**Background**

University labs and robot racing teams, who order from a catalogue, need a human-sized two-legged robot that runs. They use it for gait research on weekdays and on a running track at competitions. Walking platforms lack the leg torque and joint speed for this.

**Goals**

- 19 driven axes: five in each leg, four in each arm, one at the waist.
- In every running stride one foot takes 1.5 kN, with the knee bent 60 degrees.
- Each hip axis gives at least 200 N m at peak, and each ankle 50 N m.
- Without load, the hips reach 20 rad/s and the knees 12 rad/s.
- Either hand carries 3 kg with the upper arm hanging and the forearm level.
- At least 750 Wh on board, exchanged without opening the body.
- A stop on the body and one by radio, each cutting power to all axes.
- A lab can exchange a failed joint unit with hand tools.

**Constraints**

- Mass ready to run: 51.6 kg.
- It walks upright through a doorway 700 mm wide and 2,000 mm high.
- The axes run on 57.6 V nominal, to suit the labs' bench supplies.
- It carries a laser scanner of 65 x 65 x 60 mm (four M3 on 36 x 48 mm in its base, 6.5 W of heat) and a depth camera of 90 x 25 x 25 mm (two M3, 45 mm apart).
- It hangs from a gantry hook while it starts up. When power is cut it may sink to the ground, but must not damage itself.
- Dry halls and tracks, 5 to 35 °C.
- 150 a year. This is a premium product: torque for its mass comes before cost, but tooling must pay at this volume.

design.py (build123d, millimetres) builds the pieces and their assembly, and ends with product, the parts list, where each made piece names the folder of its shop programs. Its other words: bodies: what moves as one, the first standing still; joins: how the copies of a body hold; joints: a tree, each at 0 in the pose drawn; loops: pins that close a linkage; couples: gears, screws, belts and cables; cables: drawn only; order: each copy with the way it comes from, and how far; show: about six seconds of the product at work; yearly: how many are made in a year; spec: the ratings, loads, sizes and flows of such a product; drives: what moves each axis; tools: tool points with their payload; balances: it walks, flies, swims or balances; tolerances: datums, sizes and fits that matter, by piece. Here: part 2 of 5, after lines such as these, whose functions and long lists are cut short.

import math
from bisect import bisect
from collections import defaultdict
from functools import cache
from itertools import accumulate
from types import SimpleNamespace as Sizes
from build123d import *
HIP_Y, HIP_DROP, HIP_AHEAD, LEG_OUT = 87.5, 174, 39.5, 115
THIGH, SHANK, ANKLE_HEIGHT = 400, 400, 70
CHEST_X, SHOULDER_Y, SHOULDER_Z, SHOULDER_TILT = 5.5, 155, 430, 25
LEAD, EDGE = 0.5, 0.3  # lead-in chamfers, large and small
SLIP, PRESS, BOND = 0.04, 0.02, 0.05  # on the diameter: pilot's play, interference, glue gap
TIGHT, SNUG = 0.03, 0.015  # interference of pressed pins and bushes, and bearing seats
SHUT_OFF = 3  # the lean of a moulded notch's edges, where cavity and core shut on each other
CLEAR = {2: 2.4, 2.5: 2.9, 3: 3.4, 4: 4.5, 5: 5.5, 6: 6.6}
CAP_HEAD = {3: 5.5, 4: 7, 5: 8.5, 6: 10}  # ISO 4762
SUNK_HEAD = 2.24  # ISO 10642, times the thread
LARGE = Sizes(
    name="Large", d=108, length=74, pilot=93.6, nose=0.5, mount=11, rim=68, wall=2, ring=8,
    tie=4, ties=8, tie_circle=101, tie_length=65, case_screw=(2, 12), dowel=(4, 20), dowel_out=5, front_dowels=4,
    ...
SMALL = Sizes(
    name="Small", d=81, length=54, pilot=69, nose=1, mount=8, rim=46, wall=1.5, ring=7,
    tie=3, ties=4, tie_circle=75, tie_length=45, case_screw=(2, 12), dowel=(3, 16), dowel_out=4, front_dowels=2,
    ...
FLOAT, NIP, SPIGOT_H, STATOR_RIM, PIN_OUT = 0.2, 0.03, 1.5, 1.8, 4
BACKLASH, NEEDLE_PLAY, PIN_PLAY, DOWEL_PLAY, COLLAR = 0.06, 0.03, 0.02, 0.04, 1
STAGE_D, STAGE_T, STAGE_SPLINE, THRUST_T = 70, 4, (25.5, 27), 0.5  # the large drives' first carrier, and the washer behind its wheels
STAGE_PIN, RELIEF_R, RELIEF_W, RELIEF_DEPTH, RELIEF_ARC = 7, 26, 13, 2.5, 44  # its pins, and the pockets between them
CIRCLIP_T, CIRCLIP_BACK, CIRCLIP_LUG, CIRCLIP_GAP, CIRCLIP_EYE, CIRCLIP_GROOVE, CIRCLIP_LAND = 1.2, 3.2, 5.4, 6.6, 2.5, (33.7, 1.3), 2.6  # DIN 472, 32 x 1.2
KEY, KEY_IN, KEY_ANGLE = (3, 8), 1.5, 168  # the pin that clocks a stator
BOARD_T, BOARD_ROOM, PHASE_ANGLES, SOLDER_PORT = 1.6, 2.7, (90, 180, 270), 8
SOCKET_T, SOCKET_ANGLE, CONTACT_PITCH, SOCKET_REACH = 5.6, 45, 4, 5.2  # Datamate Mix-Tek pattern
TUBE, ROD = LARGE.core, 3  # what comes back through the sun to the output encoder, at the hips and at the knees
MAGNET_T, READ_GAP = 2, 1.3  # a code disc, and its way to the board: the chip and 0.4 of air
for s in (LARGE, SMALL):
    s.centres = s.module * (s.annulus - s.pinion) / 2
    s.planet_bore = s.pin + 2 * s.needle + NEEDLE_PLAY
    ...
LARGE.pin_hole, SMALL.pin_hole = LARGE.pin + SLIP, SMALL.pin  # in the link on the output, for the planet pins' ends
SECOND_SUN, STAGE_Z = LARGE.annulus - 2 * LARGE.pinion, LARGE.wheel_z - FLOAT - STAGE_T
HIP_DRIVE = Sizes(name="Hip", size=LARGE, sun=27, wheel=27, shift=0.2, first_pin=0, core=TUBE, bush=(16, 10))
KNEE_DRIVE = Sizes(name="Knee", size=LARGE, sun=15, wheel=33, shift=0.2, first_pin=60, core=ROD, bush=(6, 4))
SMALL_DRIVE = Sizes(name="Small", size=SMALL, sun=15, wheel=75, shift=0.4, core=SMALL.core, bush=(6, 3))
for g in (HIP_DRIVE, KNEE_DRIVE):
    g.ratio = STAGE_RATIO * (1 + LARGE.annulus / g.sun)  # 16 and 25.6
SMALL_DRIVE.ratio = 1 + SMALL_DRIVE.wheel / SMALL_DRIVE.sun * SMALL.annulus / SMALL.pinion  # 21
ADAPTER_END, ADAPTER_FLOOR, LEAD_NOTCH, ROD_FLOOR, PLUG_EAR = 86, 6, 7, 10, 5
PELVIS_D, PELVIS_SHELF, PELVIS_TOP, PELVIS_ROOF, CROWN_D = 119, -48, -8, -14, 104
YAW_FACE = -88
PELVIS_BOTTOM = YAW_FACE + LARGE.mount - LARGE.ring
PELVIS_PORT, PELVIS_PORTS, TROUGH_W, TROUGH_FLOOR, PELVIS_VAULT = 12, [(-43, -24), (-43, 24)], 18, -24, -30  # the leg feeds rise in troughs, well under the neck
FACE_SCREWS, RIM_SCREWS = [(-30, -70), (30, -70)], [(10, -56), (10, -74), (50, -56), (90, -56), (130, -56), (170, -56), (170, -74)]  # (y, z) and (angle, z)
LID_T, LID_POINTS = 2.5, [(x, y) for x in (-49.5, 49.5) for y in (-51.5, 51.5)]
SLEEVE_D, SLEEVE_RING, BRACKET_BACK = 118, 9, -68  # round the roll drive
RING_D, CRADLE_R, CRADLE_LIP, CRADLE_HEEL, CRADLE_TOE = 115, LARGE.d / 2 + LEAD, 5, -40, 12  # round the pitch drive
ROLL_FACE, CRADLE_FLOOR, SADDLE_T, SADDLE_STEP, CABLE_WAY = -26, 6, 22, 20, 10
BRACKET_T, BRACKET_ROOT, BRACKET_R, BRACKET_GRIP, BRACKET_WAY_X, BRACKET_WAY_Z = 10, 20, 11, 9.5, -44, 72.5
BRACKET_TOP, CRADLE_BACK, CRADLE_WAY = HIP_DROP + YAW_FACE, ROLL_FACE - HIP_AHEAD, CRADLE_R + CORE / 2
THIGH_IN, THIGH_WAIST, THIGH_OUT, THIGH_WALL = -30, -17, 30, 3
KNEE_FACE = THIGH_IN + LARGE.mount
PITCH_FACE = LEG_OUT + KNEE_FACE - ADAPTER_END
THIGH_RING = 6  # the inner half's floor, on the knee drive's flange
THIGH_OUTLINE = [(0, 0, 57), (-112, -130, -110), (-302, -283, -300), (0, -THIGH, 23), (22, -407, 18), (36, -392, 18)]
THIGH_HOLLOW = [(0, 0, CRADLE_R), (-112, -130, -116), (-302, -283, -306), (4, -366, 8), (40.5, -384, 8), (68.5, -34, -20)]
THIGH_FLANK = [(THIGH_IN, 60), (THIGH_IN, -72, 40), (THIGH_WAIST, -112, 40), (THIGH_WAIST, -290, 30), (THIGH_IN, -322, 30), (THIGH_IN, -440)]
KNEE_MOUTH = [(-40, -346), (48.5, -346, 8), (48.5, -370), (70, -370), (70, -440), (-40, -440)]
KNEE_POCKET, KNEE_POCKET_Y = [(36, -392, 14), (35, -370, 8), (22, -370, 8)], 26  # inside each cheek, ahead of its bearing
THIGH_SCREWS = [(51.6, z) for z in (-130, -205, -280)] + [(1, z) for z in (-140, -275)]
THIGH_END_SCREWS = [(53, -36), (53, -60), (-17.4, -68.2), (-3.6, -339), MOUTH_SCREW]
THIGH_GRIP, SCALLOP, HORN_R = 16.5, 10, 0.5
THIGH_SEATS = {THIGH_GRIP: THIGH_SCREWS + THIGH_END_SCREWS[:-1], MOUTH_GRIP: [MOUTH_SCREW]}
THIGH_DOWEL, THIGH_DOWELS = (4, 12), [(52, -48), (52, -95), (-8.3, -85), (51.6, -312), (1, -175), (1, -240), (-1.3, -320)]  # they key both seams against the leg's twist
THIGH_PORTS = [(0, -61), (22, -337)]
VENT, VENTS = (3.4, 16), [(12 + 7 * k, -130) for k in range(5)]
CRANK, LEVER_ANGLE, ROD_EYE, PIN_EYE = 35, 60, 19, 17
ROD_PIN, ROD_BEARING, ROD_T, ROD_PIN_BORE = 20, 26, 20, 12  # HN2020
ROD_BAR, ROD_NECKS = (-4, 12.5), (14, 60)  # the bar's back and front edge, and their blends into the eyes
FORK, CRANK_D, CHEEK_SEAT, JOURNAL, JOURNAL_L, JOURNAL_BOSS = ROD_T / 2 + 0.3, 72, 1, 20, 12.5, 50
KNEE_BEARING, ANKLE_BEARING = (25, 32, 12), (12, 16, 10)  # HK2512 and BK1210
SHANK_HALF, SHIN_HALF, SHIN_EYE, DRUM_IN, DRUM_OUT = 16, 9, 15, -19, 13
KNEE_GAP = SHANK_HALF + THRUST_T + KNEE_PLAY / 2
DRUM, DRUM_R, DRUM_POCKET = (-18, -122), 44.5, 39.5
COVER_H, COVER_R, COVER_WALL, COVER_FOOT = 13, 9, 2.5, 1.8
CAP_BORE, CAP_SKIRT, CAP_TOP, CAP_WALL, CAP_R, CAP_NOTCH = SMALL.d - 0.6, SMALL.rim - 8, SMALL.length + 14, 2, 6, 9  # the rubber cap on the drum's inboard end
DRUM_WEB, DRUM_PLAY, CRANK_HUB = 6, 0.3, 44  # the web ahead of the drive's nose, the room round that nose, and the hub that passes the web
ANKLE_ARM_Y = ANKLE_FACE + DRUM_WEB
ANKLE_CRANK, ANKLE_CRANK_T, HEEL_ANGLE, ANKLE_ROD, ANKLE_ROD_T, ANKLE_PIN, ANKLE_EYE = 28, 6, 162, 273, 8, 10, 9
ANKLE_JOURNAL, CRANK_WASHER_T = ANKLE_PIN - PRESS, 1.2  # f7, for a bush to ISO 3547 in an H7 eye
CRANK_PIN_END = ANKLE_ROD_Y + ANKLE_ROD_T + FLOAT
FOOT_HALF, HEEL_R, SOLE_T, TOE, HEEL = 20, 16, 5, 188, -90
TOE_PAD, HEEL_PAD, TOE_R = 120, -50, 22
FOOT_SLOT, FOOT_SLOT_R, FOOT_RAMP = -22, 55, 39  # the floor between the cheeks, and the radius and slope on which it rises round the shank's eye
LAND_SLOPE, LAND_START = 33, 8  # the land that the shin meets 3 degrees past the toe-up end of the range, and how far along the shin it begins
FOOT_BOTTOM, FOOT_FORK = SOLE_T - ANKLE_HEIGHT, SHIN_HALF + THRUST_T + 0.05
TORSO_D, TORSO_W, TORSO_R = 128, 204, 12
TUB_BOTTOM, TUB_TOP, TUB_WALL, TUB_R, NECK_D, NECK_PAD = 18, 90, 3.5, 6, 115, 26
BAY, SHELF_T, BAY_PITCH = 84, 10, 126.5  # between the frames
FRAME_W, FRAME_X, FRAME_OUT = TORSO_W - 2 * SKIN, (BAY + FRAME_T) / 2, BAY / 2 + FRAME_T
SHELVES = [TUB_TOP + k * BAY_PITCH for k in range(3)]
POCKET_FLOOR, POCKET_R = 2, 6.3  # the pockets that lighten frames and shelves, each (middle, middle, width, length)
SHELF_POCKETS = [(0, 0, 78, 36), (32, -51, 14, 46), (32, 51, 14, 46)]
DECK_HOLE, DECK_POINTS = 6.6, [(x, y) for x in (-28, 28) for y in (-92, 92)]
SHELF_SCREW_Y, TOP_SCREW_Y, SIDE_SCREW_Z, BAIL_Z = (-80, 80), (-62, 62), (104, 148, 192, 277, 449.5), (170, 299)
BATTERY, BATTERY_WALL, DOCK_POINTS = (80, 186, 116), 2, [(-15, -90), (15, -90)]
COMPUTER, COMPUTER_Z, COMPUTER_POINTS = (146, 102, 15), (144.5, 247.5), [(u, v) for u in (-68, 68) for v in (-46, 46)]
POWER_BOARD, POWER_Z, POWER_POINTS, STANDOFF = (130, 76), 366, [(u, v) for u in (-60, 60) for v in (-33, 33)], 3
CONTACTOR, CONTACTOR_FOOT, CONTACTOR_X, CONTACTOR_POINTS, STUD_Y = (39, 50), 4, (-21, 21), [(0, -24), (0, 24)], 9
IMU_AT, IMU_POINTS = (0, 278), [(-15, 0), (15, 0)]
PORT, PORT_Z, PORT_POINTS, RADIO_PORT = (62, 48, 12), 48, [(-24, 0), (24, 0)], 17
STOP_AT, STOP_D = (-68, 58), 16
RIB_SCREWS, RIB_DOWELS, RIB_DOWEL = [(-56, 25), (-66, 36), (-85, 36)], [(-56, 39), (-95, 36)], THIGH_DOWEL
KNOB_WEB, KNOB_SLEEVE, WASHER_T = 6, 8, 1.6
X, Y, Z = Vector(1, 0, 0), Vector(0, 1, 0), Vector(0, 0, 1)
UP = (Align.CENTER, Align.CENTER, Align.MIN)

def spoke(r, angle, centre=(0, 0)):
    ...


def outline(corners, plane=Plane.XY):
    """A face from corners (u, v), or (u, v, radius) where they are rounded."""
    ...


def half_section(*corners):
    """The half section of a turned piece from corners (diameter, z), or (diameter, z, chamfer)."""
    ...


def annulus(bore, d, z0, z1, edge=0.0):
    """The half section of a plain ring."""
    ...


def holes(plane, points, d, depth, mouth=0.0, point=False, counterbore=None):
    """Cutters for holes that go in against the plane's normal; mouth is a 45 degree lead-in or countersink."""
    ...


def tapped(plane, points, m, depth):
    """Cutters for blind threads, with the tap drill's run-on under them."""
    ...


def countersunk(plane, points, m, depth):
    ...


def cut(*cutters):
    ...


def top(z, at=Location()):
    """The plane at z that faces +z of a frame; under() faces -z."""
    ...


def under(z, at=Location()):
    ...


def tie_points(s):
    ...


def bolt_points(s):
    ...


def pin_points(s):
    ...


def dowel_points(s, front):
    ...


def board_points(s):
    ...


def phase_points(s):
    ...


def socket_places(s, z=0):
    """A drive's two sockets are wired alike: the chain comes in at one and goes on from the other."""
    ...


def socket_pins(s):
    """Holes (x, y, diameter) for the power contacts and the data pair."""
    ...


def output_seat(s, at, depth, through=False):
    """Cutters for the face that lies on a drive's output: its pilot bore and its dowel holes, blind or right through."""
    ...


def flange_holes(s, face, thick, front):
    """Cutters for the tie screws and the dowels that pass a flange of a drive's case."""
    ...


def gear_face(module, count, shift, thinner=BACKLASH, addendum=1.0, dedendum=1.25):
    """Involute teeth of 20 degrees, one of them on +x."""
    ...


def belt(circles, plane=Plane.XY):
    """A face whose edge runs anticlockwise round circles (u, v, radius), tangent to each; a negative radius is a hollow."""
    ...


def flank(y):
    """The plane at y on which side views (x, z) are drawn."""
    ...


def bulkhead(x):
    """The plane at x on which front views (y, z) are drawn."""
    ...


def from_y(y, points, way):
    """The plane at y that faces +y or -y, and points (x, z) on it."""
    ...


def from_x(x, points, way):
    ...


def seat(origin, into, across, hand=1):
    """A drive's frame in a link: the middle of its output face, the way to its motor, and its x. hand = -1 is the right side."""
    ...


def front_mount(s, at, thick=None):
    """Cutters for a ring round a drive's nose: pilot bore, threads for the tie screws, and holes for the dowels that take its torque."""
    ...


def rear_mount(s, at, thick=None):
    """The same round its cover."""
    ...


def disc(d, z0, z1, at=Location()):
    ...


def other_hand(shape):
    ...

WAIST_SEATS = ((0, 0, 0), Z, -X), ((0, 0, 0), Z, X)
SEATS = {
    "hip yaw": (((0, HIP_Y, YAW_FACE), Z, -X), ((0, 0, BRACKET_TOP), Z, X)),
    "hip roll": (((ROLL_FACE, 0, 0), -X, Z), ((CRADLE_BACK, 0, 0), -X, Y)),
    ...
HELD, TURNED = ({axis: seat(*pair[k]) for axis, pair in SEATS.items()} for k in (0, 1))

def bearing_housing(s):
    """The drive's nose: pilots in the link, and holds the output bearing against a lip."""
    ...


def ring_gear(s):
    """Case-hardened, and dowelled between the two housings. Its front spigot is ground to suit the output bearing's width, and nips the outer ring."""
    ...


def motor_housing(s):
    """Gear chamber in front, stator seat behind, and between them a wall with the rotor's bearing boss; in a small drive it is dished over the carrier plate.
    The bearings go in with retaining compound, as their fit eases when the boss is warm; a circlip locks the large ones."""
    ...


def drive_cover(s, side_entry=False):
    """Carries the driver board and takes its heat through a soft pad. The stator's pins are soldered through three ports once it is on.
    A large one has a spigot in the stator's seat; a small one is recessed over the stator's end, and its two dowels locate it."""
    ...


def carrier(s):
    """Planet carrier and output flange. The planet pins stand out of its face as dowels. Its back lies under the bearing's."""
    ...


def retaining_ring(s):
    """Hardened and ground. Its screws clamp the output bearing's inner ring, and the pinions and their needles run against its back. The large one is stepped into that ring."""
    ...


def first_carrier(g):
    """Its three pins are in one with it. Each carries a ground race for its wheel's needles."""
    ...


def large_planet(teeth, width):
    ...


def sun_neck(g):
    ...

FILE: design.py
def sun_shaft(g):
    """Sun gear, run-out for the cutter, collar, two bearing seats, and a straight knurl that bites into the hub. A bush in its end steadies the tube or rod."""
    s, neck, seat, knurl = g.size, sun_neck(g), g.size.rotor_bearing[0] - PRESS, g.size.hub_bore + 2 * PRESS
    collar, collar_z = s.rotor_bearing[0] + 2 * COLLAR, s.seat_z - COLLAR
    with BuildPart() as part:
        extrude(Pos(0, 0, s.sun_z) * gear_face(s.fine_module, g.sun, g.shift), s.sun_end - s.sun_z, dir=(0, 0, 1))
        revolve(half_section((0, s.sun_end), (neck, s.sun_end), (neck, collar_z), (collar, collar_z), (collar, s.seat_z), (seat, s.seat_z),
                             (seat, s.hub_z, FLOAT), (knurl, s.hub_z), (knurl, s.shaft_end, EDGE), (0, s.shaft_end)), Axis.Z)
        cut(holes(top(s.shaft_end), [(0, 0)], g.core + 2 * EDGE, s.shaft_end - s.sun_z), holes(top(s.shaft_end), [(0, 0)], *g.bush, EDGE))
    return part.part


def rotor_hub(s):
    """A cup over the bearing boss: the magnet ring outside, the code disc on its boss."""
    rim, inside, web = s.magnets - BOND, s.magnets - 2 * s.wall, s.hub_z + s.wall + 0.5
    lip, end, boss, well = s.stack_z - 0.7, s.magnet_z + MAGNET_T - EDGE, s.rotor_disc[0], s.output_disc + 1.5
    with BuildPart() as part:
        revolve(half_section((inside, lip), (rim + 2, lip), (rim + 2, s.stack_z), (rim, s.stack_z), (rim, web, LEAD), (boss + 4, web),
                             (boss + 4, s.magnet_z), (boss - BOND, s.magnet_z), (boss - BOND, end, EDGE), (well, end),
                             (well, s.shaft_end), (s.hub_bore, s.shaft_end), (s.hub_bore, s.hub_z, FLOAT), (inside, s.hub_z)), Axis.Z)
    return part.part


def make_rod_bush():
    """Stands in a knee drive for the cable tube: the second sun floats round it, and the encoder rod bottoms in it."""
    end = STAGE_Z + STAGE_T - LEAD
    with BuildPart() as part:
        revolve(annulus(0, TUBE, 0, end, EDGE), Axis.Z)
        cut(holes(top(end), [(0, 0)], ROD + BOND, end - ROD_FLOOR, EDGE))
    return part.part


def output_seal(s):
    """Drawn as moulded: its rim is squeezed into the nose, and its lip is stretched over the carrier."""
    rim, lip = s.bearing[1] - 2 * s.shoulder + EDGE, s.face - LEAD
    with BuildPart() as part:
        revolve(half_section((rim, s.nose), (rim, s.bearing_z - FLOAT), (lip + 4, s.bearing_z - FLOAT), (lip, s.nose + LEAD), (lip, s.nose)), Axis.Z)
    return part.part


def ring(bore, d, z0, z1, edge=0.0):
    with BuildPart() as part:
        revolve(annulus(bore, d, z0, z1, edge), Axis.Z)
    return part.part


def make_large_bearing_housing(): return bearing_housing(LARGE)
def make_small_bearing_housing(): return bearing_housing(SMALL)
def make_large_ring_gear(): return ring_gear(LARGE)
def make_small_ring_gear(): return ring_gear(SMALL)
def make_large_motor_housing(): return motor_housing(LARGE)
def make_small_motor_housing(): return motor_housing(SMALL)
def make_large_drive_cover(): return drive_cover(LARGE)
def make_small_drive_cover(): return drive_cover(SMALL)
def make_knee_drive_cover(): return drive_cover(LARGE, side_entry=True)
def make_large_carrier(): return carrier(LARGE)
def make_small_carrier(): return carrier(SMALL)
def make_large_carrier_plate(): return first_carrier(HIP_DRIVE)
def make_knee_carrier_plate(): return first_carrier(KNEE_DRIVE)
def make_wheel_race(): return ring(STAGE_PIN, LARGE.pin, 0, LARGE.wheel_w + FLOAT / 2)
def make_large_retaining_ring(): return retaining_ring(LARGE)
def make_small_retaining_ring(): return retaining_ring(SMALL)
def make_large_planet_pinion(): return large_planet(LARGE.pinion, LARGE.pinion_w)
def make_hip_planet_wheel(): return large_planet(HIP_DRIVE.wheel, LARGE.wheel_w)
def make_knee_planet_wheel(): return large_planet(KNEE_DRIVE.wheel, LARGE.wheel_w)
def make_large_thrust_washer(): return ring(LARGE.rotor_bearing[1], LARGE.stator - LEAD, 0, THRUST_T)
def make_hip_sun_shaft(): return sun_shaft(HIP_DRIVE)
def make_knee_sun_shaft(): return sun_shaft(KNEE_DRIVE)
def make_small_sun_shaft(): return sun_shaft(SMALL_DRIVE)
def make_large_rotor_hub(): return rotor_hub(LARGE)
def make_small_rotor_hub(): return rotor_hub(SMALL)
def make_large_output_seal(): return output_seal(LARGE)
def make_small_output_seal(): return output_seal(SMALL)
def make_cable_tube(): return ring(LARGE.hollow, TUBE, 0, LARGE.magnet_z + MAGNET_T)
def make_knee_encoder_rod(): return ring(0, ROD, 0, LARGE.magnet_z + MAGNET_T - ROD_FLOOR)
def make_small_encoder_rod(): return ring(0, SMALL.core, 0, SMALL.magnet_z + MAGNET_T)
def make_driver_board(): return driver_board(SMALL)
def make_large_driver_board(): return driver_board(LARGE)


def driver_board(s):
    with BuildPart() as part:
        with BuildSketch():
            Circle(s.board / 2)
            if s is LARGE:
                Circle(s.hollow / 2 + LEAD, mode=Mode.SUBTRACT)
        extrude(amount=BOARD_T)
        cut(holes(top(BOARD_T), board_points(s), 2.7, BOARD_T), holes(top(BOARD_T), phase_points(s), s.phase_pin + 2 * FLOAT, BOARD_T),
            *[holes(top(BOARD_T, at), [(x, y)], d, BOARD_T) for at in socket_places(s) for x, y, d in socket_pins(s)])
    return part.part


# ---------------------------------------------------------------- drives, bought pieces
def stator(s):
    """Laminated stack with a keyway; three terminal pins stand in its potted end winding."""
    d, inner, outer, pin = s.stator - BOND, s.air_gap + 2.5, s.stator - 2 * s.back_iron, s.phase_pin
    front, back = s.stack_z - s.winding[0], s.stack_end + s.winding[1]
    with BuildPart() as part:
        revolve(half_section((s.air_gap, s.stack_z), (inner, s.stack_z), (inner, front, 1), (outer, front, 1), (outer, s.stack_z),
                             (d, s.stack_z, EDGE), (d, s.stack_end), (outer, s.stack_end), (outer, back, 1), (inner, back, 1),
                             (inner, s.stack_end), (s.air_gap, s.stack_end)), Axis.Z)
        with Locations(Rot(0, 0, KEY_ANGLE) * Pos(s.stator / 2, 0, s.stack_z)):
            Box(2 * (KEY_IN + FLOAT), KEY[0] + BOND, s.stack, align=UP, mode=Mode.SUBTRACT)
        with Locations(*[(*p, back) for p in phase_points(s)]):
            Cylinder(pin / 2, s.board_z + BOARD_T + 1 - back, align=UP)
        chamfer(part.edges().group_by(Axis.Z)[-1], pin / 4)
    return part.part


def rotor(s):
    return ring(s.magnets, s.air_gap - 1, s.stack_z, s.stack_end, EDGE)


def crossed_roller(s, outer):
    """One ring of the output bearing; the rollers are drawn as a ridge on the inner one."""
    bore, d, width = s.bearing
    pitch, h, z0 = (bore + d) / 2, width / 4, s.bearing_z
    mid, z1 = z0 + width / 2, z0 + width
    track, far = (pitch + 0.1, d) if outer else (pitch, bore)
    land = pitch + (0.5 if outer else -0.5)
    with BuildPart() as part:
        revolve(half_section((land, z0), (far, z0, EDGE), (far, z1, EDGE), (land, z1), (land, mid + h - (land - track) / 2),
                             (track + 2 * h, mid), (land, mid - h + (land - track) / 2)), Axis.Z)
    return part.part


def ball_bearing(bore, d, width, outer):
    """One ring; the shields are drawn on the outer one."""
    split = bore + 0.32 * (d - bore)
    with BuildPart() as part:
        if outer:
            revolve(half_section((split + 0.06, EDGE), (d - (split - bore), EDGE), (d - (split - bore), 0), (d, 0, EDGE), (d, width, EDGE),
                                 (d - (split - bore), width), (d - (split - bore), width - EDGE), (split + 0.06, width - EDGE)), Axis.Z)
        else:
            revolve(half_section((bore, 0, EDGE), (split, 0), (split, width), (bore, width, EDGE)), Axis.Z)
    return part.part


def make_rotor_circlip():
    outer = CIRCLIP_GROOVE[0] / 2
    reach = outer - CIRCLIP_LUG / 2 + FLOAT
    eyes = [spoke(reach, side * math.degrees(math.asin((CIRCLIP_GAP + CIRCLIP_LUG - LEAD) / (2 * reach)))) for side in (1, -1)]
    with BuildPart() as part:
        with BuildSketch():
            Circle(outer + 1)
            with Locations((0.2 * CIRCLIP_BACK, 0)):
                Circle(outer - 0.8 * CIRCLIP_BACK, mode=Mode.SUBTRACT)  # off centre, as the ring thins toward its lugs
            with Locations(*eyes):
                Circle(CIRCLIP_LUG / 2)
                Circle(CIRCLIP_EYE / 2, mode=Mode.SUBTRACT)
            Circle(outer, mode=Mode.INTERSECT)
            Rectangle(2 * outer, CIRCLIP_GAP, align=(Align.MIN, Align.CENTER), mode=Mode.SUBTRACT)
        extrude(amount=CIRCLIP_T)
    return part.part


def upright_socket(s):
    """A keyed mouth between the two nuts for the plug's locking screws."""
    half = s.socket / 2 - 4.5
    with BuildPart() as part:
        with BuildSketch():
            RectangleRounded(SOCKET_T, s.socket, 2)
        extrude(amount=SOCKET_T)
        extrude(outline([(-2, -half), (2, -half), (2, half - 1), (1, half), (-2, half)], top(SOCKET_T)), -3.5, mode=Mode.SUBTRACT)
        cut(holes(top(SOCKET_T), [(0, side * (half + 2)) for side in (-1, 1)], 1.6, 3.5))
    return part.part


def make_angled_drive_socket():
    """Its mouth looks out along x."""
    with BuildPart() as part:
        with Locations((SOCKET_REACH, 0, SOCKET_T / 2)):
            Box(SOCKET_REACH + SOCKET_T / 2, LARGE.socket, SOCKET_T, align=(Align.MAX, Align.CENTER, Align.CENTER))
            Box(7, LARGE.socket - 9, 4, mode=Mode.SUBTRACT)
    return part.part


def make_knee_plug():
    """The lead leaves its hood backward, over the socket. A locking screw lies in each ear"""
    ahead = (Align.MIN, Align.CENTER, Align.MIN)
    with BuildPart() as part:
        with Locations((SOCKET_REACH, 0, EDGE)):
            Box(PLUG_EAR, LARGE.socket, SOCKET_T - 2 * EDGE, align=ahead)
            with Locations((PLUG_EAR, 0, 0)):
                Box(8, LARGE.socket - 9, 10, align=ahead)
        with Locations((SOCKET_REACH, 0, SOCKET_T / 2)):
            Box(6.6, LARGE.socket - 9 + PRESS, 4 + PRESS)
    return part.part


def thermal_pad(s):
    """Drawn as cut: it is squeezed between the three bridges and the cover."""
    bore, d, thick = s.pad
    beyond = 20 if s is LARGE else 17
    with BuildPart() as part:
        revolve(annulus(bore, d, -thick, 0).rotate(Axis.Z, PHASE_ANGLES[0] - beyond), Axis.Z, PHASE_ANGLES[-1] - PHASE_ANGLES[0] + 2 * beyond)
        cut(holes(top(0), board_points(s), 6, thick))
    return part.part


def make_port_plug():
    with BuildPart() as part:
        revolve(half_section((0, -LARGE.wall), (SOLDER_PORT + EDGE, -LARGE.wall, EDGE), (SOLDER_PORT + EDGE, 0), (SOLDER_PORT + 1.8, 0),
                             (SOLDER_PORT + 1.8, 1, LEAD), (0, 1)), Axis.Z)
    return part.part


def needle_cup(bore, d, width, closed=False):
    """A drawn cup with its needles, as one ring"""
    with BuildPart() as part:
        revolve(annulus(0, d, 0, width, EDGE), Axis.Z)
        cut(holes(under(0), [(0, 0)], bore + SLIP, width - 1 if closed else width))
    return part.part


def screw(standard, m, length):
    """Cap, countersunk, pan or button head, with its hexagon socket."""
    shank = [(0, -length), (m, -length, 0.12 * m)]
    if standard == "ISO4762":
        high, key, head = m, 0.8 * m, [(m, 0), (CAP_HEAD[m], 0), (CAP_HEAD[m], m, 0.1 * m)]
    elif standard == "ISO10642":
        high, key, head = 0, 0.64 * m, [(m, (1 - SUNK_HEAD) * m / 2), (SUNK_HEAD * m, 0)]
    elif standard == "TAPPING":
        high, key, head = 2.4, 2, [(m, 0), (5.5, 0), (5.5, 1.4), (3.6, 2.4)]
        shank = [(0, -length), (0.6, -length), (m, 0.8 * m - length)]
    else:
        high, key, head = 0.55 * m, 0.64 * m, [(m, 0), (1.9 * m, 0), (1.9 * m, 0.08 * m), (1.5 * m, 0.35 * m), (0.85 * m, 0.55 * m)]
    with BuildPart() as part:
        revolve(half_section(*shank, *head, (0, high)), Axis.Z)
        with BuildSketch(top(high)):
            RegularPolygon(key / 2, 6, major_radius=False)
        extrude(amount=-0.4 * m, mode=Mode.SUBTRACT)
    return part.part


def make_fan_nut():
    """ISO 4032, M3."""
    with BuildPart() as part:
        with BuildSketch():
            RegularPolygon(5.5 / 2, 6, major_radius=False)
            Circle(3 / 2, mode=Mode.SUBTRACT)
        extrude(amount=2.4)
    return part.part


def grommet(hole, wall):
    """A rubber sleeve that lines a cable's hole right through the wall; its collar is at z = 0."""
    bore, sleeve, end = hole - 1.4, hole + EDGE, -wall - LEAD
    with BuildPart() as part:
        revolve(half_section((bore, end), (sleeve, end, EDGE), (sleeve, 0), (hole + 2.5, 0), (hole + 2.5, 1, LEAD), (bore, 1, LEAD)), Axis.Z)
    return part.part


def needle_bearing(s, length): return ring(s.pin + NEEDLE_PLAY, s.planet_bore, 0, length)  # drawn as one sleeve
def core_bush(g): return ring(g.core + 2 * TIGHT, g.bush[0] + TIGHT, -g.bush[1], 0, FLOAT)
def code_disc(bore, d): return ring(bore, d, 0, MAGNET_T, FLOAT)
def dowel(d, length): return ring(0, d, 0, length, EDGE)
def make_rod_bearing(): return ring(ROD_PIN + SLIP, ROD_BEARING, 0, ROD_T, EDGE)
def make_crank_race(): return ring(JOURNAL, KNEE_BEARING[0], 0, JOURNAL_L, EDGE)
def make_knee_washer(): return ring(KNEE_BEARING[0] + FLOAT, 38, 0, THRUST_T)
def make_ankle_washer(): return ring(ANKLE_BEARING[0] + FLOAT, 24, 0, THRUST_T)
def make_crank_washer(): return ring(5.3, 15, 0, CRANK_WASHER_T)
def make_ankle_rod_bush(): return ring(ANKLE_PIN + PRESS, ANKLE_PIN + 2 + SLIP, 0, ANKLE_ROD_T)  # its bore as fitted, its outside as sold
def make_knob_sleeve(): return ring(6.2, KNOB_SLEEVE, 0, KNOB_WEB)
def make_knob_washer(): return ring(6.4, 12, 0, WASHER_T)
def make_spacer(): return ring(3.2, 6, 0, STANDOFF)
def make_stop_button_nut(): return ring(STOP_D, 21, 0, 3, EDGE)


# ---------------------------------------------------------------- pelvis and hips
PELVIS_SCREWS = [*[Pos(PELVIS_D / 2, y, z) * Rot(0, 90, 0) for y, z in FACE_SCREWS],
                 *[Pos(0, hand * HIP_Y, z) * Rot(0, 0, hand * angle) * Pos(PELVIS_D / 2 - FLOAT, 0, 0) * Rot(0, 90, 0) for hand in (1, -1) for angle, z in RIM_SCREWS]]


def make_pelvis():
    """Two cups for the hip yaw drives, and a hollow cone between them that hangs on the waist's output."""
    cups, waist = [seat(*SEATS["hip yaw"][0], hand) for hand in (1, -1)], seat(*WAIST_SEATS[1])
    with BuildPart() as part:
        with BuildSketch(top(PELVIS_BOTTOM)):
            SlotCenterToCenter(2 * HIP_Y, PELVIS_D, rotation=90)
        extrude(amount=-PELVIS_BOTTOM)
        chamfer(part.edges().group_by(Axis.Z)[0], 3)
        foot, far = CROWN_D + 2 * (PELVIS_TOP - PELVIS_SHELF), 4 * HIP_Y
        revolve(half_section((LARGE.face, 0), (LARGE.face, PELVIS_TOP), (CROWN_D, PELVIS_TOP), (foot, PELVIS_SHELF), (far, PELVIS_SHELF), (far, 0)), Axis.Z, mode=Mode.SUBTRACT)
        for cup in cups:
            cut(disc(2 * CRADLE_R, LARGE.mount, -YAW_FACE, cup), front_mount(LARGE, cup))
        for front, back, roof in (((43, 34), (-43, 34), PELVIS_VAULT), ((36, 21), (-20, 21), PELVIS_ROOF)):
            half = [(*front, 11), (0, HIP_Y, -CRADLE_R - 3), (*back, 11)]
            extrude(belt(half + [(u, -v, r) for u, v, r in half[::-1]], top(PELVIS_BOTTOM)), roof - PELVIS_BOTTOM, dir=Z, mode=Mode.SUBTRACT)
        with BuildSketch(top(TROUGH_FLOOR)):
            for x, y in PELVIS_PORTS:
                SlotCenterPoint((x, 2 * y), (x, y), TROUGH_W)
        extrude(amount=-TROUGH_FLOOR, mode=Mode.SUBTRACT)
        cut(output_seat(LARGE, waist, -PELVIS_ROOF), holes(top(0), bolt_points(LARGE), CLEAR[6], -PELVIS_ROOF),
            holes(top(0), PELVIS_PORTS, PELVIS_PORT, -PELVIS_VAULT), tapped(under(PELVIS_BOTTOM), LID_POINTS, 3, 7),
            *[holes(top(FLOAT, at), [(0, 0)], 3, 7, mouth=(SUNK_HEAD - 1) * 3 / 2 + FLOAT) for at in PELVIS_SCREWS])
    return part.part


def make_pelvis_lid():
    with BuildPart() as part:
        with BuildSketch() as plan:
            Rectangle(111, 116)
            with Locations((0, HIP_Y), (0, -HIP_Y)):
                Circle(LARGE.tie_circle / 2 + 3, mode=Mode.SUBTRACT)  # clear of the tie screws' tips
            fillet(plan.vertices(), 4)
        extrude(amount=-LID_T)
        cut(countersunk(under(-LID_T), LID_POINTS, 3, LID_T))
    return part.part


def make_hip_bracket():
    """Hangs under a yaw drive, and holds the roll drive in a ring, which a sleeve stiffens all round. Its top doubles in depth toward the ring, and runs into it in a wide fillet."""
    yaw, roll, half = TURNED["hip yaw"], HELD["hip roll"], LARGE.face / 2
    front, low, root = ROLL_FACE - LARGE.mount + SLEEVE_RING, BRACKET_TOP - BRACKET_T, BRACKET_TOP - BRACKET_ROOT
    below, rim = BRACKET_ROOT + BRACKET_R, SLEEVE_D / 2 + 1
    with BuildPart() as part:
        with BuildSketch(bulkhead(BRACKET_BACK)) as face:
            Circle(SLEEVE_D / 2)
            Rectangle(2 * half, BRACKET_TOP, align=(Align.CENTER, Align.MIN))
            fillet(face.vertices().filter_by(lambda v: 10 < v.Y < rim), 60)
        extrude(amount=half - BRACKET_BACK)
        hood = [(BRACKET_BACK, rim), (-50, 66, 14), (-42, BRACKET_TOP), (BRACKET_BACK, BRACKET_TOP)]
        underside = [(front, -rim), (half, -rim), (half, low), (15, low, BRACKET_R), (0, root, BRACKET_R), (front, root, BRACKET_R)]
        for room in (hood, underside):
            extrude(outline(room, flank(0)), SLEEVE_D, both=True, mode=Mode.SUBTRACT)
        with BuildSketch(top(root)):
            Rectangle(half, SLEEVE_D, align=(Align.MIN, Align.CENTER))
            Circle(half, mode=Mode.SUBTRACT)
        extrude(amount=BRACKET_ROOT, mode=Mode.SUBTRACT)
        cut(disc(2 * CRADLE_R, LARGE.mount, LARGE.length, roll), front_mount(LARGE, roll, SLEEVE_RING), output_seat(LARGE, yaw, BRACKET_ROOT),
            holes(under(-below, yaw), bolt_points(LARGE), CLEAR[6], below, counterbore=(11, below - BRACKET_GRIP)),
            holes(*from_x(BRACKET_BACK, [(0, BRACKET_WAY_Z)], -1), CABLE_WAY, -BRACKET_BACK, counterbore=(CABLE_WAY + 3, BRACKET_WAY_X - BRACKET_BACK)))
    return part.part


def make_hip_cradle():
    """A saddle on the roll output, with a ring that holds the pitch drive by its cover. A sleeve, cut away toward the front, ties the ring to the saddle. It serves both sides."""
    roll, pitch, half = TURNED["hip roll"], HELD["hip pitch"], LARGE.face / 2
    end, lip = PITCH_FACE - LARGE.rim - LARGE.ring, PITCH_FACE - LARGE.rim + CRADLE_LIP
    with BuildPart() as part:
        with BuildSketch(flank(end)) as side:
            Circle(RING_D / 2)
            Rectangle(-CRADLE_BACK, 2 * half, align=(Align.MAX, Align.CENTER))
            fillet(side.vertices().filter_by(lambda v: -50 < v.X < -10), 30)
        extrude(amount=-end, dir=Y)
        extrude(outline([(CRADLE_HEEL, 0), (CRADLE_TOE, lip, 30), (RING_D, lip), (RING_D, 0)]), RING_D, both=True, mode=Mode.SUBTRACT)
        with BuildSketch(bulkhead(CRADLE_BACK)):
            Circle(half)
        extrude(amount=SADDLE_T)
        cut(disc(2 * CRADLE_R, -half, LARGE.rim, pitch), rear_mount(LARGE, pitch), output_seat(LARGE, roll, SADDLE_T, through=True),
            disc(2 * CRADLE_R + 7, -half, PITCH_FACE - SADDLE_STEP, pitch),  # the ankle's lead sweeps by here
            holes(under(-SADDLE_T, roll), bolt_points(LARGE), CLEAR[6], SADDLE_T, counterbore=(10.5, SADDLE_T - CRADLE_FLOOR)),
            holes(*from_y(end, [(-CRADLE_WAY, 0)], -1), CABLE_WAY, -end - 10))
    return part.part


def make_knee_adapter():
    """A cup on the pitch output that holds the knee drive by its cover. The two plugs are reached through its side windows; the ankle's lead leaves by the notch."""
    s, floor = LARGE, ADAPTER_END - ADAPTER_FLOOR
    with BuildPart() as part:
        revolve(half_section((0, floor), (s.pilot, floor), (s.pilot, s.rim), (s.d, s.rim, LEAD), (s.d, ADAPTER_END, 1), (0, ADAPTER_END)), Axis.Z)
        cut(output_seat(s, Pos(0, 0, ADAPTER_END), ADAPTER_FLOOR, through=True), countersunk(under(floor), bolt_points(s), 6, ADAPTER_FLOOR),
            rear_mount(s, Location(), ADAPTER_END - s.rim))
        with BuildSketch(top(s.rim)):
            for angle, wide in ((-SOCKET_ANGLE, s.socket + 2), (0, LEAD_NOTCH), (SOCKET_ANGLE, s.socket + 2)):
                Rectangle(s.d, wide, rotation=angle, align=(Align.MIN, Align.CENTER))
        extrude(amount=floor - s.rim, mode=Mode.SUBTRACT)
    return part.part


# ---------------------------------------------------------------- legs
def cup_seats(way, *points):
    """Cutters for the blind seats of needle cups, in the half on that side."""
    _, d, width = KNEE_BEARING
    return holes(*from_y(way * KNEE_GAP, points, -way), d - TIGHT, width + FLOAT, LEAD)


def thigh_room(floor, way):
    """The rod's channel, the mouth in which the shank swings, and the cheek's pocket, for the half on that side."""
    with BuildPart(mode=Mode.PRIVATE) as room:
        extrude(belt(THIGH_HOLLOW, flank(0)), min(abs(floor), KNEE_GAP), dir=Y * way)
        extrude(outline(KNEE_MOUTH, flank(0)), KNEE_GAP, dir=Y * way)
        extrude(belt(KNEE_POCKET, flank(0)), KNEE_POCKET_Y, dir=Y * way)
    return room.part


def thigh_scallops():
    """The seats of the screw heads. They break out of the side, and the horns that this leaves are rounded."""
    with BuildSketch(mode=Mode.PRIVATE) as metal:
        add(belt(THIGH_OUTLINE))
        with Locations(*THIGH_SCREWS, *THIGH_END_SCREWS):
            Circle(SCALLOP / 2, mode=Mode.SUBTRACT)
        fillet([v for v in metal.vertices() if any(abs(math.dist((v.X, v.Y), p) - SCALLOP / 2) < 0.001 for p in THIGH_END_SCREWS)], HORN_R)
    with BuildPart(mode=Mode.PRIVATE) as scallops:
        for grip, screws in THIGH_SEATS.items():
            with BuildSketch(flank(THIGH_IN)):
                with Locations(*screws):
                    Circle(SCALLOP)
                add(metal.sketch, mode=Mode.SUBTRACT)
            extrude(amount=-THIGH_IN - grip, dir=Y)
    return scallops.part


@cache
def make_left_inner_thigh():
    """Carries the knee drive on its head; waisted in the middle, full again at the knee."""
    knee, floor = HELD["knee"], THIGH_IN + THIGH_RING
    with BuildPart() as part:
        extrude(belt(THIGH_OUTLINE, flank(THIGH_IN)), -THIGH_IN, dir=Y)
        extrude(outline([*THIGH_FLANK, (-40, -440), (-40, 60)], bulkhead(0)), 70, both=True, mode=Mode.SUBTRACT)
        cut(thigh_room(THIGH_WAIST + THIGH_WALL, -1), holes(*from_y(0, [(0, 0)], 1), 2 * CRADLE_R, -floor), cup_seats(-1, (0, -THIGH)),
            holes(top(LARGE.mount, knee), [(0, 0)], LARGE.pilot, THIGH_RING, EDGE), flange_holes(LARGE, top(LARGE.mount, knee), THIGH_RING, True),
            holes(*from_y(THIGH_IN, THIGH_PORTS, -1), 8, 20), thigh_scallops(),
            holes(*from_y(THIGH_IN, THIGH_SCREWS + THIGH_END_SCREWS, -1), CLEAR[3], -THIGH_IN),
            holes(*from_y(0, THIGH_DOWELS, 1), THIGH_DOWEL[0] - TIGHT, THIGH_DOWEL[1] / 2 + 1, point=True))
        with BuildSketch(flank(0)):
            with Locations(*VENTS):
                SlotOverall(VENT[1], VENT[0], rotation=90)
        extrude(amount=-THIGH_IN, mode=Mode.SUBTRACT)
    return part.part

@cache
def make_left_outer_thigh():
    """Shuts the box, and slides on over the knee axle and the crank's journal."""
    floor = THIGH_OUT - THIGH_WALL
    with BuildPart() as part:
        extrude(belt(THIGH_OUTLINE, flank(0)), THIGH_OUT, dir=Y)
        fillet(part.edges().group_by(Axis.Y)[-1], 4)
        extrude(belt([*THIGH_HOLLOW[:3], (7, -350, 8), (40.5, -350, 8), THIGH_HOLLOW[-1]], flank(0)), floor, dir=Y, mode=Mode.SUBTRACT)
        add(holes(*from_y(floor, [(0, 0)], 1), JOURNAL_BOSS, floor - KNEE_GAP))
        cut(thigh_room(floor, 1), cup_seats(1, (0, 0), (0, -THIGH)), tapped(*from_y(0, THIGH_SCREWS + THIGH_END_SCREWS, -1), 3, 10),
            holes(*from_y(0, THIGH_DOWELS, -1), THIGH_DOWEL[0] + DOWEL_PLAY, THIGH_DOWEL[1] / 2 + 1, point=True))
    return part.part


def make_right_inner_thigh(): return other_hand(make_left_inner_thigh())
def make_right_outer_thigh(): return other_hand(make_left_outer_thigh())


CHEEK_POINTS = [spoke(LARGE.bolt_circle / 2, a) for a in (45 + LARGE.bolt_aside, 135 - LARGE.bolt_aside, 135 + LARGE.bolt_aside)]
CRANK_POINTS, CHEEK_DOWEL = [(x, -z) for x, z in CHEEK_POINTS], spoke(LARGE.centres, 135)


def make_knee_crank():
    """Four dowels and six screws hold it on the output; beside the pin it is left whole. It serves both sides."""
    at, thick = TURNED["knee"], -FORK - KNEE_FACE
    with BuildPart() as part:
        extrude(belt([(0, 0, CRANK_D / 2), (CRANK, 0, PIN_EYE)], flank(KNEE_FACE)), thick, dir=Y)
        cut(holes(top(0, at), [(0, 0)], LARGE.spigot, LARGE.spigot_h + LEAD, LEAD), holes(top(0, at), pin_points(LARGE), LARGE.pin_hole, thick, EDGE),
            countersunk(*from_y(-FORK, CHEEK_POINTS + CRANK_POINTS, 1), 6, thick), holes(*from_y(KNEE_FACE, [(CRANK, 0)], -1), ROD_PIN - 2 * PRESS, thick, EDGE))
    return part.part


@cache
def make_left_crank_cheek():
    """Bridges over the rod and holds the far end of the crank pin. Its journal runs in the outer thigh, so the crank is borne on both sides."""
    first, second, third = ((*p, 8) for p in CHEEK_POINTS)
    rim = [first, second, (*CHEEK_DOWEL, 8), third]
    with BuildPart() as part:
        extrude(belt([*rim, (2, 5, 8)], flank(-FORK)), 2 * FORK, dir=Y)
        extrude(belt([(CRANK, 0, PIN_EYE), *rim, (0, 0, 20)], flank(FORK)), SHANK_HALF - FORK, dir=Y)
        add(holes(*from_y(SHANK_HALF + JOURNAL_L, [(0, 0)], 1), JOURNAL - BOND, JOURNAL_L))
        chamfer(part.edges().group_by(Axis.Y)[-1], LEAD)
        cut(holes(*from_y(SHANK_HALF, CHEEK_POINTS, 1), CLEAR[6], SHANK_HALF + FORK, counterbore=(10.5, SHANK_HALF - CHEEK_SEAT)),
            holes(*from_y(FORK, [(CRANK, 0)], -1), ROD_PIN, SHANK_HALF - FORK, EDGE), holes(*from_y(-FORK, [CHEEK_DOWEL], -1), LARGE.pin - TIGHT, 6.5, EDGE, point=True))
    return part.part


def make_right_crank_cheek(): return other_hand(make_left_crank_cheek())


def make_knee_rod():
    """Its bar lies ahead of the pins' line, to clear the knee axle in a deep bend."""
    eyes = [(0, 0), (0, -THIGH)]
    upper = [(x, -math.ceil(math.sqrt((ROD_EYE + r) ** 2 - x ** 2)), -r) for x, r in zip((ROD_BAR[0] - ROD_NECKS[0], ROD_BAR[1] + ROD_NECKS[1]), ROD_NECKS)]
    lower = [(x, -THIGH - z, r) for x, z, r in upper]
    with BuildPart() as part:
        extrude(belt([(*eyes[0], ROD_EYE), upper[0], lower[0], (*eyes[1], ROD_EYE), lower[1], upper[1]], flank(0)), ROD_T / 2, both=True)
        cut(holes(*from_y(ROD_T / 2, eyes, 1), ROD_BEARING - 2 * PRESS, ROD_T, EDGE))
    return part.part


def make_rod_pin():
    """Hardened and ground to h6, as the race of the rod's needle cup."""
    return ring(ROD_PIN_BORE, ROD_PIN, 0, 2 * SHANK_HALF, LEAD)


def make_knee_axle():
    """Hardened and ground: pressed into the shank, and the race of both needle cups."""
    half = KNEE_GAP + KNEE_BEARING[2] - FLOAT
    return ring(16, KNEE_BEARING[0], -half, half, LEAD)


LEVER = spoke(CRANK, LEVER_ANGLE)
DRUM_SCREWS = [spoke((DRUM_R + DRUM_POCKET) / 2, a, DRUM) for a in (0, 105, 205)]
ROD_SLOT = [(-46, -7.2), (-4, 14.2), (5, 14.2), (50, -11.5), (60, 60), (-46, 60)]
SHIN_FLANKS = {-1: [(-SHANK_HALF, 60), (-SHANK_HALF, -62, 60), (DRUM_IN, -78, 60), (DRUM_IN, -168, 30), (-SHIN_HALF, -206, 60), (-SHIN_HALF, -420)],
               1: [(SHANK_HALF, 60), (SHANK_HALF, -26, 60), (DRUM_OUT, -46, 60), (DRUM_OUT, -184, 30), (SHIN_HALF, -206, 60), (SHIN_HALF, -420)]}


@cache
def make_left_shank():
    """Forked lever and hub at the knee, a drum for the ankle drive, and a slim bar down to the ankle's eye.
    The drum's web takes the knee's moment past the drive, which its dowels locate: its nose stands free."""
    drive, floor, flange = HELD["ankle"], ANKLE_ARM_Y - LEAD, top(SMALL.mount, HELD["ankle"])
    with BuildPart() as part:
        extrude(belt([(*LEVER, PIN_EYE), (0, 0, 19), (-36, -46, -30), (*DRUM, DRUM_R), (-12, -190, -20), (-52, -364, -46), (0, -SHANK, SHIN_EYE),
                      (-268, -150, 300)], flank(0)), -DRUM_IN, both=True)
        for way, side in SHIN_FLANKS.items():
            extrude(outline([*side, (30 * way, -420), (30 * way, 60)], bulkhead(0)), 70, both=True, mode=Mode.SUBTRACT)
        extrude(outline(ROD_SLOT, flank(0)), FORK, both=True, mode=Mode.SUBTRACT)
        extrude(outline([(17, -125), (2, -290, 7), (-30, -290), (-30, -125)], flank(0)), DRUM_OUT, dir=Y, mode=Mode.SUBTRACT)  # the ankle rod's way
        cut(holes(*from_y(DRUM_OUT, [DRUM], 1), 2 * DRUM_POCKET, DRUM_OUT - floor), disc(CRANK_HUB + 1, -DRUM_WEB, SMALL.mount, drive),
            disc(SMALL.face + 1, -LEAD, SMALL.mount, drive), disc(SMALL.pilot + DRUM_PLAY, SMALL.nose - LEAD, SMALL.mount, drive),
            tapped(flange, tie_points(SMALL), SMALL.tie, SMALL.ring + 1), holes(flange, dowel_points(SMALL, True), SMALL.dowel_hole, SMALL.dowel_out + 1, point=True),
            holes(*from_y(SHANK_HALF, [(0, 0)], 1), KNEE_BEARING[0] - TIGHT - PRESS, 2 * SHANK_HALF, LEAD),
            holes(*from_y(SHANK_HALF, [LEVER], 1), ROD_PIN - 2 * PRESS, 2 * SHANK_HALF, EDGE),
            holes(*from_y(SHIN_HALF, [(0, -SHANK)], 1), ANKLE_BEARING[0] - 2 * PRESS, 2 * SHIN_HALF, LEAD), tapped(*from_y(DRUM_OUT, DRUM_SCREWS, 1), 2.5, 6))
    return part.part


def make_right_shank(): return other_hand(make_left_shank())


def make_ankle_crank():
    """Its pin is in one with it, and ground; a screw and a washer keep the rod on."""
    at, end, thick = TURNED["ankle"], from_y(CRANK_PIN_END, [(ANKLE_CRANK, 0)], 1), DRUM_WEB + ANKLE_CRANK_T
    with BuildPart() as part:
        extrude(belt([(0, 0, CRANK_HUB / 2), (ANKLE_CRANK, 0, ANKLE_EYE)], flank(ANKLE_ARM_Y)), ANKLE_CRANK_T, dir=Y)
        add(disc(CRANK_HUB, -DRUM_WEB, 0, at))
        add(holes(*end, ANKLE_JOURNAL, ANKLE_ROD_T + 2 * FLOAT))
        chamfer(part.edges().group_by(Axis.Y)[-1], LEAD)
        cut(output_seat(SMALL, at, thick, through=True), countersunk(under(-thick, at), bolt_points(SMALL), 4, thick), tapped(*end, 5, 8.5))
    return part.part


def make_ankle_rod():
    """It swells in the middle, against buckling when the heel lands."""
    eyes, waist = [(0, 0), (0, -ANKLE_ROD)], [(-16, -15, -12), (1500 - 6.5, -ANKLE_ROD / 2, 1500), (-16, 15 - ANKLE_ROD, -12)]
    with BuildPart() as part:
        extrude(belt([(*eyes[0], ANKLE_EYE), *waist, (*eyes[1], ANKLE_EYE), *[(-x, z, r) for x, z, r in waist[::-1]]], flank(0)), ANKLE_ROD_T / 2, both=True)
        cut(holes(*from_y(ANKLE_ROD_T / 2, eyes, 1), ANKLE_PIN + 2, ANKLE_ROD_T, EDGE))
    return part.part


@cache
def make_left_ankle_cover():
    with BuildPart() as part:
        extrude(belt([(*DRUM, DRUM_R), (5, -170, COVER_R + 2)], flank(DRUM_OUT)), COVER_H, dir=Y)
        fillet(part.edges().group_by(Axis.Y)[-1], COVER_R)
        with BuildPart(mode=Mode.SUBTRACT) as room:
            add(holes(*from_y(DRUM_OUT, [DRUM], -1), 2 * DRUM_POCKET - 4, COVER_H - COVER_WALL))
            fillet(room.edges().group_by(Axis.Y)[-1], COVER_WALL)
        cut(holes(*from_y(DRUM_OUT + COVER_H, DRUM_SCREWS, 1), CLEAR[2.5], COVER_H, counterbore=(6.6, COVER_H - COVER_FOOT)))
    return part.part


def make_right_ankle_cover(): return other_hand(make_left_ankle_cover())


def cap_notch():
    with BuildPart(mode=Mode.PRIVATE) as notch:
        with BuildSketch(top(CAP_SKIRT)):
            with Locations((CAP_BORE / 2, 0)):
                Rectangle(2 * CAP_R, CAP_NOTCH)
        extrude(amount=CAP_TOP - CAP_WALL - 1 - CAP_SKIRT, taper=SHUT_OFF)
    return notch.part


def make_ankle_cap():
    """Drawn as moulded: it is stretched over the ankle drive's end and its plug. The lead comes in by the notch, on the knee's side."""
    bore, roof = CAP_BORE / 2, CAP_TOP - CAP_WALL
    with BuildPart() as part:
        revolve(outline([(0, roof), (bore, roof, CAP_R - CAP_WALL), (bore, CAP_SKIRT + 1), (bore + 1, CAP_SKIRT), (bore + CAP_WALL, CAP_SKIRT), (bore + CAP_WALL, CAP_TOP, CAP_R), (0, CAP_TOP)], Plane.XZ), Axis.Z)
        cut(cap_notch())
    return part.part


HEEL_PIN = spoke(ANKLE_CRANK, HEEL_ANGLE)
FOOT_SIDE = [(-35, 0, FOOT_HALF), (15, 0, FOOT_HALF), (90, -HEEL_R - 400, -400)]
FOOT_PLAN = [(HEEL + HEEL_R, 0, HEEL_R), *FOOT_SIDE, (TOE - TOE_R, 0, TOE_R), *[(x, -y, r) for x, y, r in FOOT_SIDE[::-1]]]
LAND_EDGE = spoke(LAND_START, LAND_SLOPE, spoke(SHIN_EYE, LAND_SLOPE - 90))
FOOT_FLOOR = [(HEEL - 10, FOOT_SLOT), (LAND_EDGE[0] - (LAND_EDGE[1] - FOOT_SLOT) / math.tan(math.radians(FOOT_RAMP)), FOOT_SLOT, FOOT_SLOT_R),
              LAND_EDGE, spoke(70, LAND_SLOPE, LAND_EDGE)]


def make_foot():
    """An arch from heel to toe, with two cheeks for the ankle axle and the rod's pin.
    When the robot folds, the shin comes to rest on the land between the cheeks before its eye can reach the rod."""
    side = [(TOE, FOOT_BOTTOM), (TOE, -56), (120, -50, 200), (24, -30, 14), (12, 16, 14), (-38, 20, 10), (-36, -26, 14), (HEEL, -58),
            (HEEL, FOOT_BOTTOM), (HEEL_PAD, FOOT_BOTTOM), (-24, -46, 16), (40, -50, 200), (TOE_PAD - 6, -60, 9), (TOE_PAD, FOOT_BOTTOM)]
    with BuildPart() as part:
        extrude(outline(side, flank(0)), TOE_R + 1, both=True)
        extrude(belt(FOOT_PLAN), ANKLE_HEIGHT, both=True, mode=Mode.INTERSECT)
        extrude(outline([*FOOT_FLOOR, (HEEL, 30)], flank(0)), FOOT_FORK, both=True, mode=Mode.SUBTRACT)
        cut(holes(*from_y(FOOT_HALF, [HEEL_PIN], 1), ANKLE_JOURNAL - TIGHT, 2 * FOOT_HALF, LEAD),
            holes(*from_y(FOOT_HALF, [(0, 0)], 1), ANKLE_BEARING[1] - TIGHT, 2 * FOOT_HALF, LEAD))
    return part.part


def make_ankle_axle():
    """Hardened and ground: pressed into the shank, and shut in by the closed needle cups in the foot's cheeks."""
    return ring(0, ANKLE_BEARING[0], 1.5 - FOOT_HALF, FOOT_HALF - 1.5, LEAD)


def sole_pad(x0, x1):
    with BuildPart() as part:
        with BuildSketch():
            add(belt(FOOT_PLAN))
            with Locations(((x0 + x1) / 2, 0)):
                Rectangle(x1 - x0, 4 * TOE_R, mode=Mode.INTERSECT)
        extrude(amount=SOLE_T, dir=Z)
    return part.part


def make_heel_pin(): return ring(0, ANKLE_JOURNAL, 0, 2 * FOOT_HALF, LEAD)
def make_toe_pad(): return sole_pad(TOE_PAD, TOE + 1)
def make_heel_pad(): return sole_pad(HEEL - 1, HEEL_PAD)


# ---------------------------------------------------------------- torso
def make_torso_tub():
    """The torso's lower end; the waist drive stands in its neck."""
    waist = Pos(-CHEST_X, 0, 0) * seat(*WAIST_SEATS[0])
    with BuildPart() as part:
        with BuildSketch(top(TUB_BOTTOM)):
            RectangleRounded(TORSO_D, TORSO_W, TORSO_R)
        extrude(amount=TUB_TOP - TUB_BOTTOM)
        fillet(part.edges().group_by(Axis.Z)[0], TUB_R)
        with BuildPart():  # behind the neck the rounding runs out
            with Locations((-TORSO_D / 2, 0, TUB_BOTTOM)):
                Box(2 * TUB_R, 2 * NECK_PAD, TUB_R, align=(Align.MIN, Align.CENTER, Align.MIN))
            with BuildPart(mode=Mode.PRIVATE) as cove:
                revolve(outline([(0, -1), (TUB_R + 2.1, -1), (TUB_R + 2.1, 0), (2, 0, TUB_R), (2, TUB_R + 1), (0, TUB_R + 1)], Plane.XZ), Axis.Z)
            cut([Pos(-TORSO_D / 2 - 2, y, TUB_BOTTOM) * Rot(0, 0, 180) * cove.part for y in (-NECK_PAD, NECK_PAD)])
        add(disc(NECK_D, LARGE.mount - LARGE.ring, TUB_BOTTOM, waist))
        x, y, (bx, by) = TORSO_D / 2 - TUB_WALL, TORSO_W / 2 - TUB_WALL, DECK_POINTS[-1]
        quarter = [(x, y, 8.5), (bx + 6, y, 8.5), (bx + 6, by - 6, 3.5), (bx - 6, by - 6, 3.5), (bx - 6, y, 8.5)]
        half = quarter + [(-u, v, r) for u, v, r in quarter[::-1]]
        extrude(outline(half + [(-u, -v, r) for u, v, r in half], top(TUB_TOP)), TUB_BOTTOM + 6 - TUB_TOP, mode=Mode.SUBTRACT)
        cut(disc(2 * CRADLE_R, LARGE.mount, TUB_TOP, waist), front_mount(LARGE, waist), tapped(top(TUB_TOP), DECK_POINTS, 5, 11),
            holes(*from_x(-TORSO_D / 2, [STOP_AT], -1), STOP_D + 0.2, TUB_WALL), holes(*from_x(TORSO_D / 2, [(0, PORT_Z + RADIO_PORT)], 1), 6, TUB_WALL),
            holes(*from_x(TORSO_D / 2, [(u, PORT_Z) for u, _ in PORT_POINTS], 1), 3, TUB_WALL))
    return part.part


def pockets(plane, rows, thick):
    """The cutter for a plate's pockets, which lie alike to either side."""
    with BuildPart(mode=Mode.PRIVATE) as cutter:
        with BuildSketch(plane):
            for u, v, wide, long in rows:
                with Locations(*{(u, v), (-u, v)}):
                    RectangleRounded(wide, long, POCKET_R)
        extrude(amount=POCKET_FLOOR - thick)
    return cutter.part


def make_battery_shelf():
    """Ties the two frames together; the lowest is screwed to the tub, the packs' leads pass the same holes in the next, and the highest carries the contactors."""
    with BuildPart() as part:
        with BuildSketch():
            Rectangle(BAY, FRAME_W)
            with Locations((0, -58), (0, 58)):
                RectangleRounded(44, 57, 8, mode=Mode.SUBTRACT)
        extrude(amount=SHELF_T)
        cut(holes(top(SHELF_T), DECK_POINTS, DECK_HOLE, SHELF_T, mouth=(SUNK_HEAD * 5 - DECK_HOLE) / 2),
            holes(top(SHELF_T), DOCK_POINTS, 3, SHELF_T), holes(top(SHELF_T), CONTACTOR_SCREWS, 4, SHELF_T),
            pockets(under(0), SHELF_POCKETS, SHELF_T), *[tapped(*from_x(way * BAY / 2, [(y, SHELF_T / 2) for y in SHELF_SCREW_Y], way), 4, 10) for way in (1, -1)])
    return part.part


SHOULDER = Pos(0, SHOULDER_Y, SHOULDER_Z) * Rot(SHOULDER_TILT, 0, 0)
SHOULDER_SCREWS, SHOULDER_DOWELS = ([(hand * p.Y, p.Z) for hand in (1, -1) for p in ((SHOULDER * Pos(0, *at)).position for at in points)]
                                    for points in (RIB_SCREWS, RIB_DOWELS))
CONTACTOR_SCREWS = [(x, y) for x in CONTACTOR_X for _, y in CONTACTOR_POINTS]
FRAME_SCREWS = [(y, z + SHELF_T / 2) for z in SHELVES for y in SHELF_SCREW_Y] + SHOULDER_SCREWS
COMPUTER_SCREWS = [(u, z + v) for z in COMPUTER_Z for u, v in COMPUTER_POINTS]
POWER_SCREWS = [(u, POWER_Z + v) for u, v in POWER_POINTS]
IMU_SCREWS = [(IMU_AT[0] + u, IMU_AT[1] + v) for u, v in IMU_POINTS]
